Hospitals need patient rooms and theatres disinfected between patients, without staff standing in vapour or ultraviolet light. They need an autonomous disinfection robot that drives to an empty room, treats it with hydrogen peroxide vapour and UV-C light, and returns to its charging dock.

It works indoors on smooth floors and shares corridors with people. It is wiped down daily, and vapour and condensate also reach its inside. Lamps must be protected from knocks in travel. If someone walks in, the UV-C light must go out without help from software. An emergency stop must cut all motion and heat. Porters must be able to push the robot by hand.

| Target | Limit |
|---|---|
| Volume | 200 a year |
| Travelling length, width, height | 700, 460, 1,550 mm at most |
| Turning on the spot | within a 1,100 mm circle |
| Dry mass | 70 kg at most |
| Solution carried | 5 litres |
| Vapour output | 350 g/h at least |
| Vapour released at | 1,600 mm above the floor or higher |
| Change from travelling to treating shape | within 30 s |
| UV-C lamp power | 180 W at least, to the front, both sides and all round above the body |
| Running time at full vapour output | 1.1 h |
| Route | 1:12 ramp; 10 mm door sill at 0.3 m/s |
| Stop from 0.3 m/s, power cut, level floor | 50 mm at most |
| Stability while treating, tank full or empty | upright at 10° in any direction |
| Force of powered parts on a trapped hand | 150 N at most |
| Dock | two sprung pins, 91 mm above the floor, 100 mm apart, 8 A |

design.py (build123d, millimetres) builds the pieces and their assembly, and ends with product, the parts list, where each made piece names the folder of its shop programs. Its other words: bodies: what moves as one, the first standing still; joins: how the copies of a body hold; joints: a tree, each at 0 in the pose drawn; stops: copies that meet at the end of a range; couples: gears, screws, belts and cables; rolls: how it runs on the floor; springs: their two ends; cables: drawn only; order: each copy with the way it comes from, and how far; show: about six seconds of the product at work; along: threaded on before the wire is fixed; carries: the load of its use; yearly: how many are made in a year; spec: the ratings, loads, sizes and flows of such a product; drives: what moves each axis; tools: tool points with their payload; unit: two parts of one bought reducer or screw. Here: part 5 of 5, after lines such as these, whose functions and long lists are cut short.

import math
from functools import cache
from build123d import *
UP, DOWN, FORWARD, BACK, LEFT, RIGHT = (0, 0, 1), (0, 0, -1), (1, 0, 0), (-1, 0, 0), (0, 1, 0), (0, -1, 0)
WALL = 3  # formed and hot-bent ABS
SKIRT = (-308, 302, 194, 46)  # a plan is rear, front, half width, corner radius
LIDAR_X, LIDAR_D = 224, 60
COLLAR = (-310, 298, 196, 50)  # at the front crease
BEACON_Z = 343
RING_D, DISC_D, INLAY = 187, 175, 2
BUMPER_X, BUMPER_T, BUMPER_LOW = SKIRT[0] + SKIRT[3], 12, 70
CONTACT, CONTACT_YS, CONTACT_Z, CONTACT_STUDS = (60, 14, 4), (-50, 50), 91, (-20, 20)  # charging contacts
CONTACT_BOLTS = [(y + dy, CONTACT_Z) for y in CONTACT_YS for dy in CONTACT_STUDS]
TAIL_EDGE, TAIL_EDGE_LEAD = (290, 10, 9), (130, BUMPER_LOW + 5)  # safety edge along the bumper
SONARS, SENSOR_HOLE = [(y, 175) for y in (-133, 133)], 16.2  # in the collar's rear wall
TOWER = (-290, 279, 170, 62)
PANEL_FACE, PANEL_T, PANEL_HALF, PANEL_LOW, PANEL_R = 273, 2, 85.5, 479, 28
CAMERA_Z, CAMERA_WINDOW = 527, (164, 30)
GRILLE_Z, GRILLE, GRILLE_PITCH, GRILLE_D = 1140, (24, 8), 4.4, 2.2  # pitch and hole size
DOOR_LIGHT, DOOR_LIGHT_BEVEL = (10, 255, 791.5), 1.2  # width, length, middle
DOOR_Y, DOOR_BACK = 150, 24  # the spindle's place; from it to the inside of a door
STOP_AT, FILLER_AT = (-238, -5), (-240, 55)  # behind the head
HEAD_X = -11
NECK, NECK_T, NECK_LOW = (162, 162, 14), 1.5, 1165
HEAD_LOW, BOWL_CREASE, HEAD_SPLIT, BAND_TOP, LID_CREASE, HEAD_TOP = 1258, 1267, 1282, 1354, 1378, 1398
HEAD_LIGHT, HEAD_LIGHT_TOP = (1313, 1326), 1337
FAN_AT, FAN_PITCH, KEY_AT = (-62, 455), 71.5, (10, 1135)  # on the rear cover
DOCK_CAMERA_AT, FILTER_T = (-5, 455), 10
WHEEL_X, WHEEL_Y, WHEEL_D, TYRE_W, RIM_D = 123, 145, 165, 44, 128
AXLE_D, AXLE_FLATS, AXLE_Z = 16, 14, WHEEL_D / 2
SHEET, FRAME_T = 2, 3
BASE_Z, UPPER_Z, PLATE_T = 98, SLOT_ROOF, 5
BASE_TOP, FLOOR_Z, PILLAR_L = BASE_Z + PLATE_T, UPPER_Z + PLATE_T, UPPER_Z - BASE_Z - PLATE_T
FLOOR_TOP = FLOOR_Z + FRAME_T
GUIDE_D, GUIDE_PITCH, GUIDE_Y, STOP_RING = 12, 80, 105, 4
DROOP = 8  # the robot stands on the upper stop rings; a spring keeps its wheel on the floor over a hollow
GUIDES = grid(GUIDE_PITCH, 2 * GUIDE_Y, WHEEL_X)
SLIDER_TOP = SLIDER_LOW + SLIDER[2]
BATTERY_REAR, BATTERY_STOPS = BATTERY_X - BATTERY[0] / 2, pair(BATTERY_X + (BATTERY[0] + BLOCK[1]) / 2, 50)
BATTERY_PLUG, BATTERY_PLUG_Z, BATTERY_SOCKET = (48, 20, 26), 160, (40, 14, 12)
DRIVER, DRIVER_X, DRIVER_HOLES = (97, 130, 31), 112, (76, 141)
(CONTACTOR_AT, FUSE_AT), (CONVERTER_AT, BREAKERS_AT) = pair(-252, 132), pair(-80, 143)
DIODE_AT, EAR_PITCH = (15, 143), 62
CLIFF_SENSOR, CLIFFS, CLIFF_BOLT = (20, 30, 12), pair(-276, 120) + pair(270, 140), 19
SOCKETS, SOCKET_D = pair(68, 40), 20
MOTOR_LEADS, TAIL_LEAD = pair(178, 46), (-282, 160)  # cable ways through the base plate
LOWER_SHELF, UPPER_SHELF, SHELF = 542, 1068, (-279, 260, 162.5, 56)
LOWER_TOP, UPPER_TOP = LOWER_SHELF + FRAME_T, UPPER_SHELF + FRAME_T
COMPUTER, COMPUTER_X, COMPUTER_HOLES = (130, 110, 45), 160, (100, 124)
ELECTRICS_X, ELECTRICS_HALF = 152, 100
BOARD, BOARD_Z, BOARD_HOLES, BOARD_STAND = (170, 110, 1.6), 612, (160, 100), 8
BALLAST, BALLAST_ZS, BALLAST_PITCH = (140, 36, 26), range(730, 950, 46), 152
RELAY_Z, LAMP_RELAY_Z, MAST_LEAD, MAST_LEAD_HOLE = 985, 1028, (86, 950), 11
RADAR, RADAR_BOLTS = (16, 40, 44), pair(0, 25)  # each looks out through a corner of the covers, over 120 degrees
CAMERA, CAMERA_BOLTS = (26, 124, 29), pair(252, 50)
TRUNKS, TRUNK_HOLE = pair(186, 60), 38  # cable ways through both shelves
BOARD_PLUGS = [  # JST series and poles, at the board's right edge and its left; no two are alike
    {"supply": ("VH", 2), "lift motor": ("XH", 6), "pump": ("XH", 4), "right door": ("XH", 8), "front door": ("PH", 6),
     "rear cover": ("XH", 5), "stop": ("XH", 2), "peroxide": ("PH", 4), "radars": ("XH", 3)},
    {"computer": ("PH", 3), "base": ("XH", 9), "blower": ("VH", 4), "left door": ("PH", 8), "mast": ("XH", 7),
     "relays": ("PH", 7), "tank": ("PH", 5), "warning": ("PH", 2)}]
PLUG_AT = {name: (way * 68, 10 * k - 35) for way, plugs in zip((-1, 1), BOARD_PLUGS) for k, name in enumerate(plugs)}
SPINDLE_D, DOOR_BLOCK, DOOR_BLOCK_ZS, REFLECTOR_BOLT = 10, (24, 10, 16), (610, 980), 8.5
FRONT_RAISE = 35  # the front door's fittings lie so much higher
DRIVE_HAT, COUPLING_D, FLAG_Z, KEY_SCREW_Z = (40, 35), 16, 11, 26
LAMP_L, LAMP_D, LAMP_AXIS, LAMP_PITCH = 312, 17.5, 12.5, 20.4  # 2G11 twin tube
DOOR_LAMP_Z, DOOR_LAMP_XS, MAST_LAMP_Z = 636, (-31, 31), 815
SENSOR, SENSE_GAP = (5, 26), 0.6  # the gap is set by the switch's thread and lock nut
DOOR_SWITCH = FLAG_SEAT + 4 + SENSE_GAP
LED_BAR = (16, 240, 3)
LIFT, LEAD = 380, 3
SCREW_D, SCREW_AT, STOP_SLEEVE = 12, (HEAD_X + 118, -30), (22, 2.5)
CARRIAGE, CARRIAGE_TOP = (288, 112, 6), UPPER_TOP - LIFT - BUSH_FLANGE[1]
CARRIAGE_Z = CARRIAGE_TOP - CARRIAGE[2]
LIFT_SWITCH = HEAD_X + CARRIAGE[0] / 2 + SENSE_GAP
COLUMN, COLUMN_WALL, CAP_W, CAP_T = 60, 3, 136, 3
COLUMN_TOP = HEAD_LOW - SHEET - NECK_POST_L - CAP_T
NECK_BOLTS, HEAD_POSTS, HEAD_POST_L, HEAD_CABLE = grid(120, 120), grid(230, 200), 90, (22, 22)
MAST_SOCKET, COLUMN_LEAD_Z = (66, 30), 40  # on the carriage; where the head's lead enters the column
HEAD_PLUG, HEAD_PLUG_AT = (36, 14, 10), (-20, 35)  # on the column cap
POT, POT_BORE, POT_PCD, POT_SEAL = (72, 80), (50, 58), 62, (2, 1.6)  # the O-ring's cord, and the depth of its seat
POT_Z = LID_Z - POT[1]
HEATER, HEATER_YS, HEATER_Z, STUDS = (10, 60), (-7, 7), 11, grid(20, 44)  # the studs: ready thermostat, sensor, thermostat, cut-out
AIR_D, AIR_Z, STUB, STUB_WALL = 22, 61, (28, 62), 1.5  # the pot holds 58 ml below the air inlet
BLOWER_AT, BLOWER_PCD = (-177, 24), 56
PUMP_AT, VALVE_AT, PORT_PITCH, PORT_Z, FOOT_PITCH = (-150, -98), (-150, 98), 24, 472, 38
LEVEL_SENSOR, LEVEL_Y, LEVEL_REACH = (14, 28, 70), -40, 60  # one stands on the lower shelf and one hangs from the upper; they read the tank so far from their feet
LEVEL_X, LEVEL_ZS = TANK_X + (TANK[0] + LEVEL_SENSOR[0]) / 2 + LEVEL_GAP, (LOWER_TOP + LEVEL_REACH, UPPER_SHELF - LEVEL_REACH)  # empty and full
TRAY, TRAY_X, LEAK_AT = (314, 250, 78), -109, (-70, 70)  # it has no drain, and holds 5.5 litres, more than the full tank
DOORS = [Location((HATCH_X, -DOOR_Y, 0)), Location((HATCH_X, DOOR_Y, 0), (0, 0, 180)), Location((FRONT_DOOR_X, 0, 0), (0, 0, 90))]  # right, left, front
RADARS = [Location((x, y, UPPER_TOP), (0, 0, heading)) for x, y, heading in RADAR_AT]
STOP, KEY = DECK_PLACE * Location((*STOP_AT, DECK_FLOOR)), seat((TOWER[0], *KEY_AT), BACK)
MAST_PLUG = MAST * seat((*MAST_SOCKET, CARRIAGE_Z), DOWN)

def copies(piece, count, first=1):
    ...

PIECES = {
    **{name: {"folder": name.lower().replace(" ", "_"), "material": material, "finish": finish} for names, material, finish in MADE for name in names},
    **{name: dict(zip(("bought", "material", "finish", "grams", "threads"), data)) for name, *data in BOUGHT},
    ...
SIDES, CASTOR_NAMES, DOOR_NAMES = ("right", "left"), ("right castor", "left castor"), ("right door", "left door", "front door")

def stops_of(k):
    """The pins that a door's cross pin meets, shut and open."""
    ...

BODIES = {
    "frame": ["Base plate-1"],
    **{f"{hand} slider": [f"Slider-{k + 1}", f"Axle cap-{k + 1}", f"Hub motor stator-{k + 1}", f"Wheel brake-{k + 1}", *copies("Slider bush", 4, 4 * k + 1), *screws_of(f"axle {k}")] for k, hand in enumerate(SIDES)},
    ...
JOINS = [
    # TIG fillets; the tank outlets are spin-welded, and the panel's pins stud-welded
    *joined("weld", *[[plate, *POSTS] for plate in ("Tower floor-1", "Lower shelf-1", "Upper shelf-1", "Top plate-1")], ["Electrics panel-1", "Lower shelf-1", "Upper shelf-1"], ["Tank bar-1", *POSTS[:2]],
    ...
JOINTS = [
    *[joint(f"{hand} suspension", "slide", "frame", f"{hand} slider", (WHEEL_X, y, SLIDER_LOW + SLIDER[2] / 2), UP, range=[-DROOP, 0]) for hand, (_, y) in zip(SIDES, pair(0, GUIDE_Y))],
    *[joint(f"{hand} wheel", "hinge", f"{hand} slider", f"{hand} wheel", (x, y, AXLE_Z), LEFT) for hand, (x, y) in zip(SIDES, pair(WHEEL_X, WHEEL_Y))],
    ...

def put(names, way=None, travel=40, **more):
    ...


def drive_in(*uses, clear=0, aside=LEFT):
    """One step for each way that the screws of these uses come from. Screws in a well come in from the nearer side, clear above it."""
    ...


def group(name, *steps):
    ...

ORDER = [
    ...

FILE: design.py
    put(copies("Hatch post", 2), BACK, 60), *drive_in("hatch posts"), put("Battery-1", BACK, 380), put("Battery plug-1", BACK, 90),
    group("hatch", put("Battery hatch-1"), put(copies("Battery buffer", 2), FORWARD, 10)), put("@hatch", BACK, 80), *drive_in("battery hatch"),
]


# ---- Cables
BOARD_X, CHASE = ELECTRICS_X + SHEET + BOARD_STAND + BOARD[2] + 4, [(dx, dy) for dx in (0, 5, 10) for dy in (0, -5, 5, -9, 9)]
LOOP_Z = 572  # the foot of the loop that feeds the mast


def run(d, *corners, body="frame"):
    """Straight lengths between corners that are bent at 3.5 diameters."""
    points = [Vector(corner) for corner in corners]
    ways = [(b - a).normalized() for a, b in zip(points, points[1:])]
    through = [(points[0], ways[0])]
    for point, before, after in zip(points[1:], ways, ways[1:]):
        reach = 3.5 * d * math.tan(math.radians(before.get_angle(after)) / 2)
        through += [(point - before * reach, before), (point + after * reach, after)]
    return [[body, [round(v, 2) for v in at], [round(v, 3) for v in way]] for at, way in through + [(points[-1], ways[-1])]]


def cable(d, *corners, body="frame", then=None, finish="black rubber"):
    """then is a second run, on another body; the cable hangs free between the two."""
    return {"d": d, "finish": finish, "through": run(d, *corners, body=body) + (run(d, *then[1:], body=then[0]) if then else [])}


def chase(hand, lane, *heights):
    """Points on one of the upright lanes through the right (0) or left (1) cable ways of the shelves."""
    (x, y), (dx, dy) = TRUNKS[hand], CHASE[lane % len(CHASE)]
    return [(x + dx, y + dy, z) for z in heights]


def from_board(plug, z, *corners, d=3, **more):
    """From a plug on the control board, along its lane to height z, and on."""
    y, up = PLUG_AT[plug]
    return cable(d, (BOARD_X, y, BOARD_Z + up), *chase(y > 0, list(BOARD_PLUGS[y > 0]).index(plug), BOARD_Z + up, z), *corners, **more)


def on_door(k, *points):
    return [tuple((DOORS[k] * Location(point)).position) for point in points]


def breaker(dx, dy, z=BASE_TOP + 36):
    """A terminal on top of the breaker block, or a point above it."""
    return BREAKERS_AT[0] + dx, BREAKERS_AT[1] + dy, z


def wheel_cable(k):
    (x, y), way, top = MOTOR_LEADS[k], (-1, 1)[k], BASE_TOP + 22
    return cable(5, (WHEEL_X, way * (GUIDE_Y - 15), AXLE_Z), (WHEEL_X, way * (GUIDE_Y - 20), AXLE_Z), body=f"{SIDES[k]} slider",
                 then=("frame", (x, y, BASE_Z - 2), (x, y, top), (DRIVER_X + DRIVER[0] / 2 - 1, y, top)))


def side_door_cables(k):
    """Lamps, light bar, motor and both switches of a side door."""
    way, name, z, low, high = (-1, 1)[k], DOOR_NAMES[k], BALLAST_ZS[k], LOWER_TOP + 16, UPPER_TOP + FLAG_Z
    ahead, axis, motor = -way, DOOR_BLOCK[1] + SHEET + LAMP_AXIS, UPPER_TOP + DRIVE_HAT[1] + 12.5
    foot = lambda x: on_door(k, (x, axis, DOOR_LAMP_Z - 20), (x, axis, DOOR_LAMP_Z))
    switch = lambda end: on_door(k, (end * 62, 45, high + 14), (end * 62, 0, high), (end * (DOOR_SWITCH + SENSOR[1]), 0, high))
    return [cable(4, (167, way * BALLAST[0] / 2, z), (167, way * 112, z), (167, way * 112, low), *on_door(k, (ahead * 60, 30, low)),
                  then=(name, *on_door(k, (0, 12, low + 12), (0, 12, low + 32), (ahead * 31, axis, low + 52)), foot(ahead * 31)[1])),
            cable(4, *foot(DOOR_LAMP_XS[0] + 8)[::-1], *foot(DOOR_LAMP_XS[1] - 8), body=name),
            from_board(name, low, (172, way * 108, low), *on_door(k, (ahead * 60, 36, low)),
                       then=(name, *on_door(k, (ahead * 12, 0, low + 12), (ahead * 18, -10, DOOR_LAMP_Z), (0, 2 - DOOR_BACK, DOOR_LIGHT[2] - LED_BAR[1] / 2)))),
            from_board(name, motor, *on_door(k, (0, 86, motor), (0, 64.9, motor))),
            from_board(name, high + 14, *switch(1)), from_board(name, high + 14, *switch(-1))]


def mast_cables():
    """One high-flex cable hangs in a loop from the electrics panel to the mast's plug; from the socket on, all leads are tied to the column."""
    (y, z), (x_plug, y_plug, _), out, cap = MAST_LEAD, MAST_PLUG.position, COLUMN / 2 + 16, COLUMN_TOP + CAP_T
    front, socket, lead_z = (RELAY_X + 4, y, z), (x_plug, y_plug, CARRIAGE_Z + 14), CARRIAGE_TOP + COLUMN_LEAD_Z
    foot = lambda x, y: [(HEAD_X + x, y, MAST_LAMP_Z - 24), (HEAD_X + x, y, MAST_LAMP_Z)]
    on_cap = lambda dx, up=HEAD_PLUG[2] / 2: (HEAD_X + HEAD_PLUG_AT[0] + dx, HEAD_PLUG_AT[1], cap + up)
    corner, light = (HEAD_X + HEAD_CABLE[0], HEAD_CABLE[1]), sum(HEAD_LIGHT) / 2
    return [*[cable(4, (RELAY_X + 2, 50, low), (RELAY_X + 20, 50, low), (RELAY_X + 20, y, z), front) for low in BALLAST_ZS[3:]], from_board("mast", z, (RELAY_X + 20, y, z), front),
            cable(8, front, (118, y, z), (118, y, z - 40), then=("mast", (118, y, LOOP_Z + 40), (118, y, LOOP_Z), (x_plug, y_plug, LOOP_Z), (x_plug, y_plug, CARRIAGE_Z - 50))),
            cable(4, socket, (x_plug, y_plug, 740), *foot(out, 0), body="mast"), cable(4, socket, (x_plug, y_plug, 720), (HEAD_X + 40, out, 750), *foot(0, out), body="mast"),
            *[cable(4, *foot(*start)[::-1], *foot(*end), body="mast") for start, end in (((out, -20), (20, -out)), ((-20, out), (-out, 20)))],
            cable(3, socket, (x_plug, y_plug, lead_z), (HEAD_X + 46, HEAD_CABLE[1], lead_z), (*corner, lead_z), (*corner, cap + 24), on_cap(32, 24), on_cap(32), on_cap(HEAD_PLUG[0] / 2), body="mast"),
            cable(3, on_cap(-HEAD_PLUG[0] / 2), on_cap(-32), on_cap(-32, 40), (*corner, cap + 40), (*corner, light), (HEAD_X + 172, HEAD_CABLE[1], light), body="mast"),
            cable(3, on_cap(-HEAD_PLUG[0] / 2), on_cap(-32), (HEAD_X - 46, 74, cap + 5), (HEAD_X - 46, 74, NECK_LOW), body="mast")]


def radar_back(k, out=0):
    return tuple((RADARS[k] * Location((-RADAR[0] / 2 - out, 0, 20))).position)


def stud_end(k, down=0):
    """The terminals of a thermostat or sensor under the pot, or a point below them."""
    return HEAD_X + STUDS[k][0], STUDS[k][1], POT_Z - 10 - down


def through_tail(below, above, **more):
    """From under the base plate up through its rear grommet."""
    return cable(3, *below, (*TAIL_LEAD, LOW), (*TAIL_LEAD, 145), *above, **more)


PLUS, MINUS = [(BATTERY_REAR - BATTERY_PLUG[2] / 2, BATTERY_PLUG[0] / 2, BATTERY_PLUG_Z + dz) for dz in (-5, 5)]
POWER_PLUG, SIGNAL_PLUG = [(x, y, FLOOR_Z + 50) for x, y in SOCKETS]
UNDER, DRIVER_TOP, COMPUTER_TOP, CONTACTOR_TOP, FUSE_TOP = FLOOR_Z - 12, BASE_TOP + DRIVER[2], FLOOR_TOP + COMPUTER[2], BASE_TOP + 55, BASE_TOP + 28
POWER_SOCKET, SIGNAL_SOCKET = [(x - SOCKET_D / 2, y, UNDER) for x, y in SOCKETS]
TO_SIGNAL_SOCKET = [(110, SOCKETS[1][1], UNDER), (SOCKETS[1][0] + SOCKET_D / 2, SOCKETS[1][1], UNDER)]
FROM_TAIL = [(-230, 100, 225), (0, SOCKETS[1][1], UNDER), SIGNAL_SOCKET]
RELAY_X, HEATER_END, RED, HOT = ELECTRICS_X + SHEET + 24, HEAD_X + POT[0] / 2 - 2, "red rubber", "white silicone"
LEVEL_BACK, AIR_HEATER_FOOT, LOW = LEVEL_X + LEVEL_SENSOR[0] / 2, (HEAD_X - 105, 0, POT_Z + AIR_Z - 18), BASE_Z - 18
UNDER_DOORS = LOWER_TOP + 16  # a lead that crosses the lower shelf stays below the side doors' swing

# Rails
#   battery 25.6 V, 50 A plug, 40 A fuse: 6 mm2 to the contactor; the charging contacts feed it with 8 A through the charge diode and a 10 A breaker, and are dead off the dock
#   24 V switched, 35 A: from the contactor to the wheel driver (30 A peak, and 0.7 A for the brakes) and, by a 30 A breaker and the power plug, to heater relay (22 A)
#     and lamp relay (10 A), which work in turn
#   24 V control, 4 A: by a 7.5 A breaker and the power plug to the control board, which has a 5 A fuse and makes its own 5 V (0.1 A)
#   12 V, 5 A: by a 5 A breaker from the converter to the lidar and, by two poles of the signal plug each way, to the computer, which feeds both cameras (USB) and the speaker
# Drives and inputs
#   hub motors with their encoders and brakes: wheel driver, one 5 mm cable each; CAN from the computer by the signal plug
#   the driver lets each wheel motor push with 5 N m at most, and with 2 N m while the computer's inertial unit shows a downhill slope, to spare a trapped hand;
#     holding back it always allows 4 N m, since 2 N m would let the robot run away down a ramp
#   the driver slows down no harder than the brakes do; with the key at "push" it frees the brakes and leaves the motors idle
#   lift motor with encoder, and three door motors (0.65 A peak): a DRV8871 each on the control board
#   the lift's bridge gives 0.5 A upward and 0.29 A downward, of which the idle motor takes 0.15 A: at a screw efficiency of 45 %,
#     188 N upward, or 132 N less the mast's weight, and 75 N downward, or 131 N with it
#   the neck's safety edge blocks the bridge's downward input by a diode, and the controller then raises the head
#   eight position switches, both level sensors, leak, pot and peroxide sensors, both safety edges, sonars and cliff sensors (in series): inputs of the control board
#   a door runs on from its switch for a set time, which brings it flush against its stop pin
#   pump, valve, blower, fan, lights, warning lamp, contactor, both relays and the ballasts' enable: low-side outputs of the control board
#   the four radars' contacts lie in series with the lamp relay's coil: a person on any side, or a broken lead, puts the lamps out without the controller's help
#   the key switch turns the control board on, and with it the converter; with the key off only the converter's standby draws on the battery
#   the stop button feeds the contactor's coil and the board's motor rail: it cuts wheels, heaters, lamps, lift, doors, pump, valve, blower and fan; a stop by Wi-Fi drops the contactor too
#   the blower runs only while lift and doors rest, so that its 1.25 A doesn't add to the motor rail's peak
#   thermal cut-out and thermostat lie in series with the pot's two heaters, which are in parallel; the ready thermostat lies in series with the pump, so a cold pot gets no feed
CABLES = [
    cable(6, PLUS, (PLUS[0], 96, PLUS[2]), (FUSE_AT[0], 122, PLUS[2]), (FUSE_AT[0], 122, FUSE_TOP), finish=RED),
    cable(6, MINUS, (MINUS[0], 100, MINUS[2]), (-150, 100, MINUS[2]), breaker(-16, -8, MINUS[2]), breaker(-16, -8)),
    cable(6, (FUSE_AT[0], 146, FUSE_TOP), (FUSE_AT[0], 146, 215), (*CONTACTOR_AT, 215), (*CONTACTOR_AT, CONTACTOR_TOP), finish=RED),
    cable(6, (-240, -118, CONTACTOR_TOP), (-240, -118, 225), (-100, -70, 225), (78, -50, 225), (78, -50, DRIVER_TOP), finish=RED),
    cable(6, breaker(16, -8), breaker(16, -8, 215), (97, -50, 215), (97, -50, DRIVER_TOP)),
    cable(6, (-240, -146, CONTACTOR_TOP), (-240, -146, 235), breaker(-16, 8, 235), breaker(-16, 8), finish=RED),
    cable(4, (FUSE_AT[0] + 13, 152, 120), (BREAKERS_AT[0] - 24, 152, 120), finish=RED),
    cable(6, breaker(0, -10), breaker(0, -10, 245), (0, SOCKETS[0][1], UNDER), POWER_SOCKET, finish=RED),
    cable(6, breaker(0, 0), breaker(0, 0, 235), (10, SOCKETS[0][1], UNDER), POWER_SOCKET),
    cable(4, breaker(0, 10), breaker(0, 10, 225), (20, SOCKETS[0][1], UNDER), POWER_SOCKET, finish=RED),
    cable(3, (-264, -118, CONTACTOR_TOP), (-264, -118, 230), (0, SOCKETS[1][1], UNDER), SIGNAL_SOCKET),
    cable(4, breaker(8, 12), breaker(8, 12, 212), (*CONVERTER_AT, 212), (*CONVERTER_AT, BASE_TOP + 28)),
    through_tail([(SKIRT[0] + 6, CONTACT_BOLTS[3][0], CONTACT_Z), (-280, CONTACT_BOLTS[3][0], LOW)], [(-240, 168, 150), (DIODE_AT[0], 160, 150), (DIODE_AT[0], 160, BASE_TOP + 20)], finish=RED),
    cable(3, (DIODE_AT[0] - 15, 155, 115), (BREAKERS_AT[0] + 24, 155, 115), finish=RED),
    through_tail([(SKIRT[0] + 6, CONTACT_BOLTS[1][0], CONTACT_Z), (-280, CONTACT_BOLTS[1][0], LOW)], [(-240, 168, 158), breaker(-8, 14, 158), breaker(-8, 14)]),
    through_tail([(SKIRT[0] - BUMPER_T, *TAIL_EDGE_LEAD), (-290, *TAIL_EDGE_LEAD)], FROM_TAIL),
    cable(3, (CLIFFS[0][0] + 10, CLIFFS[0][1], 90), (-252, -90, 90), (-252, 90, 90), (CLIFFS[1][0] + 10, CLIFFS[1][1], 90)),
    through_tail([(CLIFFS[1][0], CLIFFS[1][1] + 15, 90), (CLIFFS[1][0], 146, LOW)], FROM_TAIL),
    *[cable(3, (x - 10, y, 90), (235, y, 90), (lead[0] - 3, lead[1] * 1.6, LOW), (*lead, LOW), (*lead, 200), *TO_SIGNAL_SOCKET) for (x, y), lead in zip(CLIFFS[2:], MOTOR_LEADS)],
    *[cable(3, (COLLAR[0] + 25, y, z), (-270, y, z), (-240, 0.8 * y, 225), *FROM_TAIL[1:]) for y, z in SONARS],
    cable(4, (CONVERTER_AT[0] + 25, -150, 120), (10, -150, 120), (20, -120, 215), (20, SOCKETS[1][1], UNDER), SIGNAL_SOCKET),
    cable(4, (130, 40, DRIVER_TOP), (130, 40, UNDER), TO_SIGNAL_SOCKET[1]),
    cable(4, (LIDAR_X - LIDAR_D / 2, 0, 190), (150, 24, 190), *TO_SIGNAL_SOCKET),
    cable(3, (SKIRT[1] - WALL - LED_BAR[2], 80, 118), (270, 80, 118), (230, 80, 150), (170, 70, 150), *TO_SIGNAL_SOCKET),
    wheel_cable(0), wheel_cable(1),
    cable(6, SIGNAL_PLUG, (*SOCKETS[1], 352), (124, 40, 352), (124, 40, COMPUTER_TOP)),
    cable(4, (203, 0, COMPUTER_TOP), (203, 0, CAMERA_Z - 4), (PANEL_FACE - 7 - CAMERA[0], 0, CAMERA_Z - 4)),
    cable(3, (142, 0, COMPUTER_TOP), (142, 0, 370), (-220, DOCK_CAMERA_AT[0], 370), (-240, *DOCK_CAMERA_AT), (TOWER[0] + 24, *DOCK_CAMERA_AT)),
    cable(3, (203, 40, COMPUTER_TOP), (203, 40, 380), *chase(1, 14, 420, GRILLE_Z), (230, 37, GRILLE_Z), (PANEL_FACE - PANEL_T - 12, 37, GRILLE_Z)),
    cable(7, POWER_PLUG, (*SOCKETS[0], 372), *chase(0, 10, 372, RELAY_Z - 40), (205, -12, RELAY_Z), (RELAY_X, -12, RELAY_Z)),
    cable(6, POWER_PLUG, (*SOCKETS[0], 360), *chase(0, 11, 360, LAMP_RELAY_Z - 40), (205, -12, LAMP_RELAY_Z), (RELAY_X, -12, LAMP_RELAY_Z)),
    cable(4, (RELAY_X, 12, LAMP_RELAY_Z), (RELAY_X + 20, 12, LAMP_RELAY_Z), (RELAY_X + 20, 30, BALLAST_ZS[-1]), (RELAY_X + 2, 30, BALLAST_ZS[-1]), finish=RED),
    *[cable(4, (RELAY_X + 2, 0, low + 8), (RELAY_X + 17, 0, low + 8), (RELAY_X + 17, 0, high - 8), (RELAY_X + 2, 0, high - 8)) for low, high in zip(BALLAST_ZS, BALLAST_ZS[1:])],
    cable(4, (RELAY_X, 12, RELAY_Z), (200, 12, RELAY_Z), *chase(1, 13, RELAY_Z - 40, 412), stud_end(3, 23), stud_end(3, 4), finish=HOT),
    cable(4, (stud_end(3)[0], STUDS[3][1] - 8, POT_Z - 8), (stud_end(2)[0], STUDS[2][1] + 8, POT_Z - 8), finish=HOT),
    cable(4, stud_end(2, 2), stud_end(2, 20), (45, HEATER_YS[0], POT_Z - 30), (45, HEATER_YS[0], POT_Z + HEATER_Z), (HEATER_END, HEATER_YS[0], POT_Z + HEATER_Z), finish=HOT),
    cable(4, (HEATER_END, HEATER_YS[0], POT_Z + HEATER_Z), (58, -16, POT_Z + HEATER_Z), (58, 22, POT_Z + HEATER_Z), (HEATER_END, HEATER_YS[1], POT_Z + HEATER_Z), finish=HOT),
    cable(4, (HEATER_END, HEATER_YS[1], POT_Z + HEATER_Z), (52, HEATER_YS[1], POT_Z + HEATER_Z), (52, HEATER_YS[1], 400), (*SOCKETS[0], 350), POWER_PLUG, finish=HOT),
    cable(4, (RELAY_X, 4, RELAY_Z + 12), (200, 4, RELAY_Z + 12), *chase(1, 12, RELAY_Z - 40, 396), (*AIR_HEATER_FOOT[:2], 396), AIR_HEATER_FOOT, finish=HOT),
    from_board("supply", 345, (*SOCKETS[0], 345), POWER_PLUG, d=4), from_board("base", 362, (*SOCKETS[1], 362), SIGNAL_PLUG, d=4),
    from_board("computer", 400, (182, 40, 360), (182, 40, COMPUTER_TOP)),
    from_board("lift motor", 386, (*SCREW_AT, 386), (*SCREW_AT, LOWER_SHELF - DRIVE_HAT[1] - 104)), from_board("lift motor", 410, (150, -30, 410), (SCREW_AT[0] + 16, -30, 410)),
    from_board("pump", 416, (PUMP_AT[0], -56, 416), (PUMP_AT[0], -56, LOWER_SHELF - 46)),
    *[from_board("pump", 392, (70, -62, 392), stud_end(k, 43), stud_end(k, down), finish=HOT) for k, down in ((0, 2), (1, 0))],
    cable(3, (stud_end(0)[0] - 8, STUDS[0][1], POT_Z - 8), (-60, STUDS[0][1], POT_Z - 8), (PUMP_AT[0] + 8, -46, POT_Z - 8), (PUMP_AT[0] + 8, -46, LOWER_SHELF - 43), finish=HOT),
    from_board("rear cover", 406, (-205, -66, 406), (-228, *FAN_AT), (TOWER[0] + WALL + FILTER_T + 22, *FAN_AT)),
    from_board("blower", 520, (-110, VALVE_AT[1], 520), (VALVE_AT[0] + 13, VALVE_AT[1], 520)),
    from_board("blower", 529, (-70, 62, 529), (BLOWER_AT[0] + 13, BLOWER_AT[1] + 7.5, 529)),
    from_board("tank", 512, (-90, 76, 512), (-90, 76, UNDER_DOORS), (-165, 40, UNDER_DOORS), (-170, LEVEL_Y, LEVEL_ZS[0]), (LEVEL_BACK, LEVEL_Y, LEVEL_ZS[0])),

    cable(3, (LEVEL_BACK, LEVEL_Y - 8, LEVEL_ZS[0]), (-170, LEVEL_Y - 8, LEVEL_ZS[0]), (-170, LEVEL_Y - 8, LEVEL_ZS[1]), (LEVEL_BACK, LEVEL_Y - 8, LEVEL_ZS[1])),
    from_board("tank", 380, (*LEAK_AT, 380), (*LEAK_AT, FLOOR_TOP + INLAY + 8)),
    from_board("warning", BEACON_Z, (235, 0, BEACON_Z), (COLLAR[1] - 38, 0, BEACON_Z)),
    *[from_board("relays", z - 14, (196, 40, z - 14), (196, 0, z - 8), (x, 0, z - 8)) for x, z in ((RELAY_X + 2, BALLAST_ZS[0]), (RELAY_X, RELAY_Z), (RELAY_X, LAMP_RELAY_Z))],
    from_board("radars", UPPER_TOP + 20, radar_back(0, 22), radar_back(0)),
    *[cable(3, radar_back(k), radar_back(k, 22), radar_back(k + 1, 22), radar_back(k + 1)) for k in range(3)],
    *[from_board("mast", z, (186, 0, z), (LIFT_SWITCH + SENSOR[1], 0, z)) for z in (CARRIAGE_TOP - 3, CARRIAGE_TOP - 3 + LIFT)],
    *side_door_cables(0), *side_door_cables(1), *mast_cables(),
    cable(4, (RELAY_X + 2, 20, BALLAST_ZS[2]), (202, 20, BALLAST_ZS[2]), (202, 20, 600),
          then=("front door", *on_door(2, (0, 12, 600), (0, 12, 615), (0, 24, 635), (0, 24, DOOR_LAMP_Z + FRONT_RAISE)))),
    from_board("front door", UPPER_TOP + 47.5, (160, -40, UPPER_TOP + 47.5), *on_door(2, (0, 87, UPPER_TOP + 47.5), (0, 64.9, UPPER_TOP + 47.5))),
    *[from_board("front door", 1095, *on_door(2, (end * 64, 45, 1095), (end * 64, 0, UPPER_TOP + FLAG_Z), (end * (DOOR_SWITCH + SENSOR[1]), 0, UPPER_TOP + FLAG_Z))) for end in (-1, 1)],
    from_board("stop", 1143, (-200, -100, 1143), (-243, STOP_AT[1], 1190), tuple((STOP * Location((0, 0, -47))).position)),
    from_board("rear cover", 1138, (130, 90, 1138), (-200, 100, 1138), (-215, *KEY_AT), (TOWER[0] + 45, *KEY_AT)),
    from_board("peroxide", GRILLE_Z, (230, -37, GRILLE_Z), (PANEL_FACE - PANEL_T - 16, -37, GRILLE_Z)),
]

product = {
    "name": "Autonomous disinfection robot",
    "yearly": 200,
    "pieces": PIECES,
    "bodies": BODIES,
    "joins": JOINS,
    "joints": JOINTS,
    "couples": [{"follows": "lift screw", "drive": "lift", "ratio": -360 / LEAD, "between": ["Lead screw-1", "Lead nut-1"], "unit": True}],
    "stops": [*[{"joint": f"{hand} suspension", "at": at, "between": [f"Slider-{k + 1}", f"Stop ring-{k + ring}"]} for k, hand in enumerate(SIDES) for at, ring in ((-DROOP, 1), (0, 5))],
              *[{"joint": name, "at": at, "between": [f"Stop pin-{k + 1}", pin]} for k, name in enumerate(DOOR_NAMES) for at, pin in zip((0, 180), stops_of(k))],
              {"joint": "lift", "at": 0, "between": ["Ball bush-1", "Stop sleeve-1"]}, {"joint": "lift", "at": LIFT, "between": ["Ball bush-1", "Bridge-1"]}],
    "springs": [{"copy": f"Spring-{k + 1}", "from": ["frame", (x, y, UPPER_Z)], "to": [f"{SIDES[y > 0]} slider", (x, y, SLIDER_TOP)]} for k, (x, y) in enumerate(GUIDES)],
    # the motors' own figures; wheel driver and control board hold them lower, as listed above the cables
    "drives": [*[{"joint": f"{hand} wheel", "by": [f"Hub motor stator-{k + 1}", f"Hub motor rotor-{k + 1}"], "rated": 4, "peak": 12, "speed": 700, "brake": True} for k, hand in enumerate(SIDES)],
               *[{"joint": name, "by": [f"Door motor-{k + 1}", f"Door motor shaft-{k + 1}"], "rated": 1, "peak": 2, "speed": 60} for k, name in enumerate(DOOR_NAMES)],
               {"joint": "lift", "by": ["Lift motor-1", "Lift motor shaft-1"], "rated": 300, "peak": 300, "speed": 15}],
    "tools": [{"on": "Head lid-1", "at": (HEAD_X, 0, HEAD_TOP), "payload_kg": 0}],  # the head carries nothing; the payload is the liquid in the tank
    "rolls": {"along": FORWARD, "wheels": [[f"{hand} wheel", f"Tyre-{k + 1}"] for k, hand in enumerate(SIDES)] + [[f"{name} roll", f"Castor wheel-{k + 1}"] for k, name in enumerate(CASTOR_NAMES)]},
    "carries": [{"on": ["Tank-1"], "newtons": 50}],
    "cables": CABLES,
    "order": ORDER,
    "show": [{"move": {"roll": 400}, "seconds": 1.5}, {"move": {"lift": LIFT, **{name: 180 for name in DOOR_NAMES}}, "seconds": 2}, {"light": True, "move": {"roll": 700}, "seconds": 1.5},
             {"light": False, "move": {"lift": 0, **{name: 0 for name in DOOR_NAMES}}, "seconds": 1.5}],
    "spec": {"grams": 55000,
             "volts": 25.6, "watts": 650, "run_hours": 1.1, "hot": {"Heater-1": 160, "Heater-2": 160, "Air heater-1": 90},
             "flows": [{"of": "air", "bar": 0.01, "in": (*BLOWER_AT, POT_Z + AIR_Z - 12), "out": (HEAD_X + 160, 0, LID_CREASE + 2), "bore": 6}]},
}
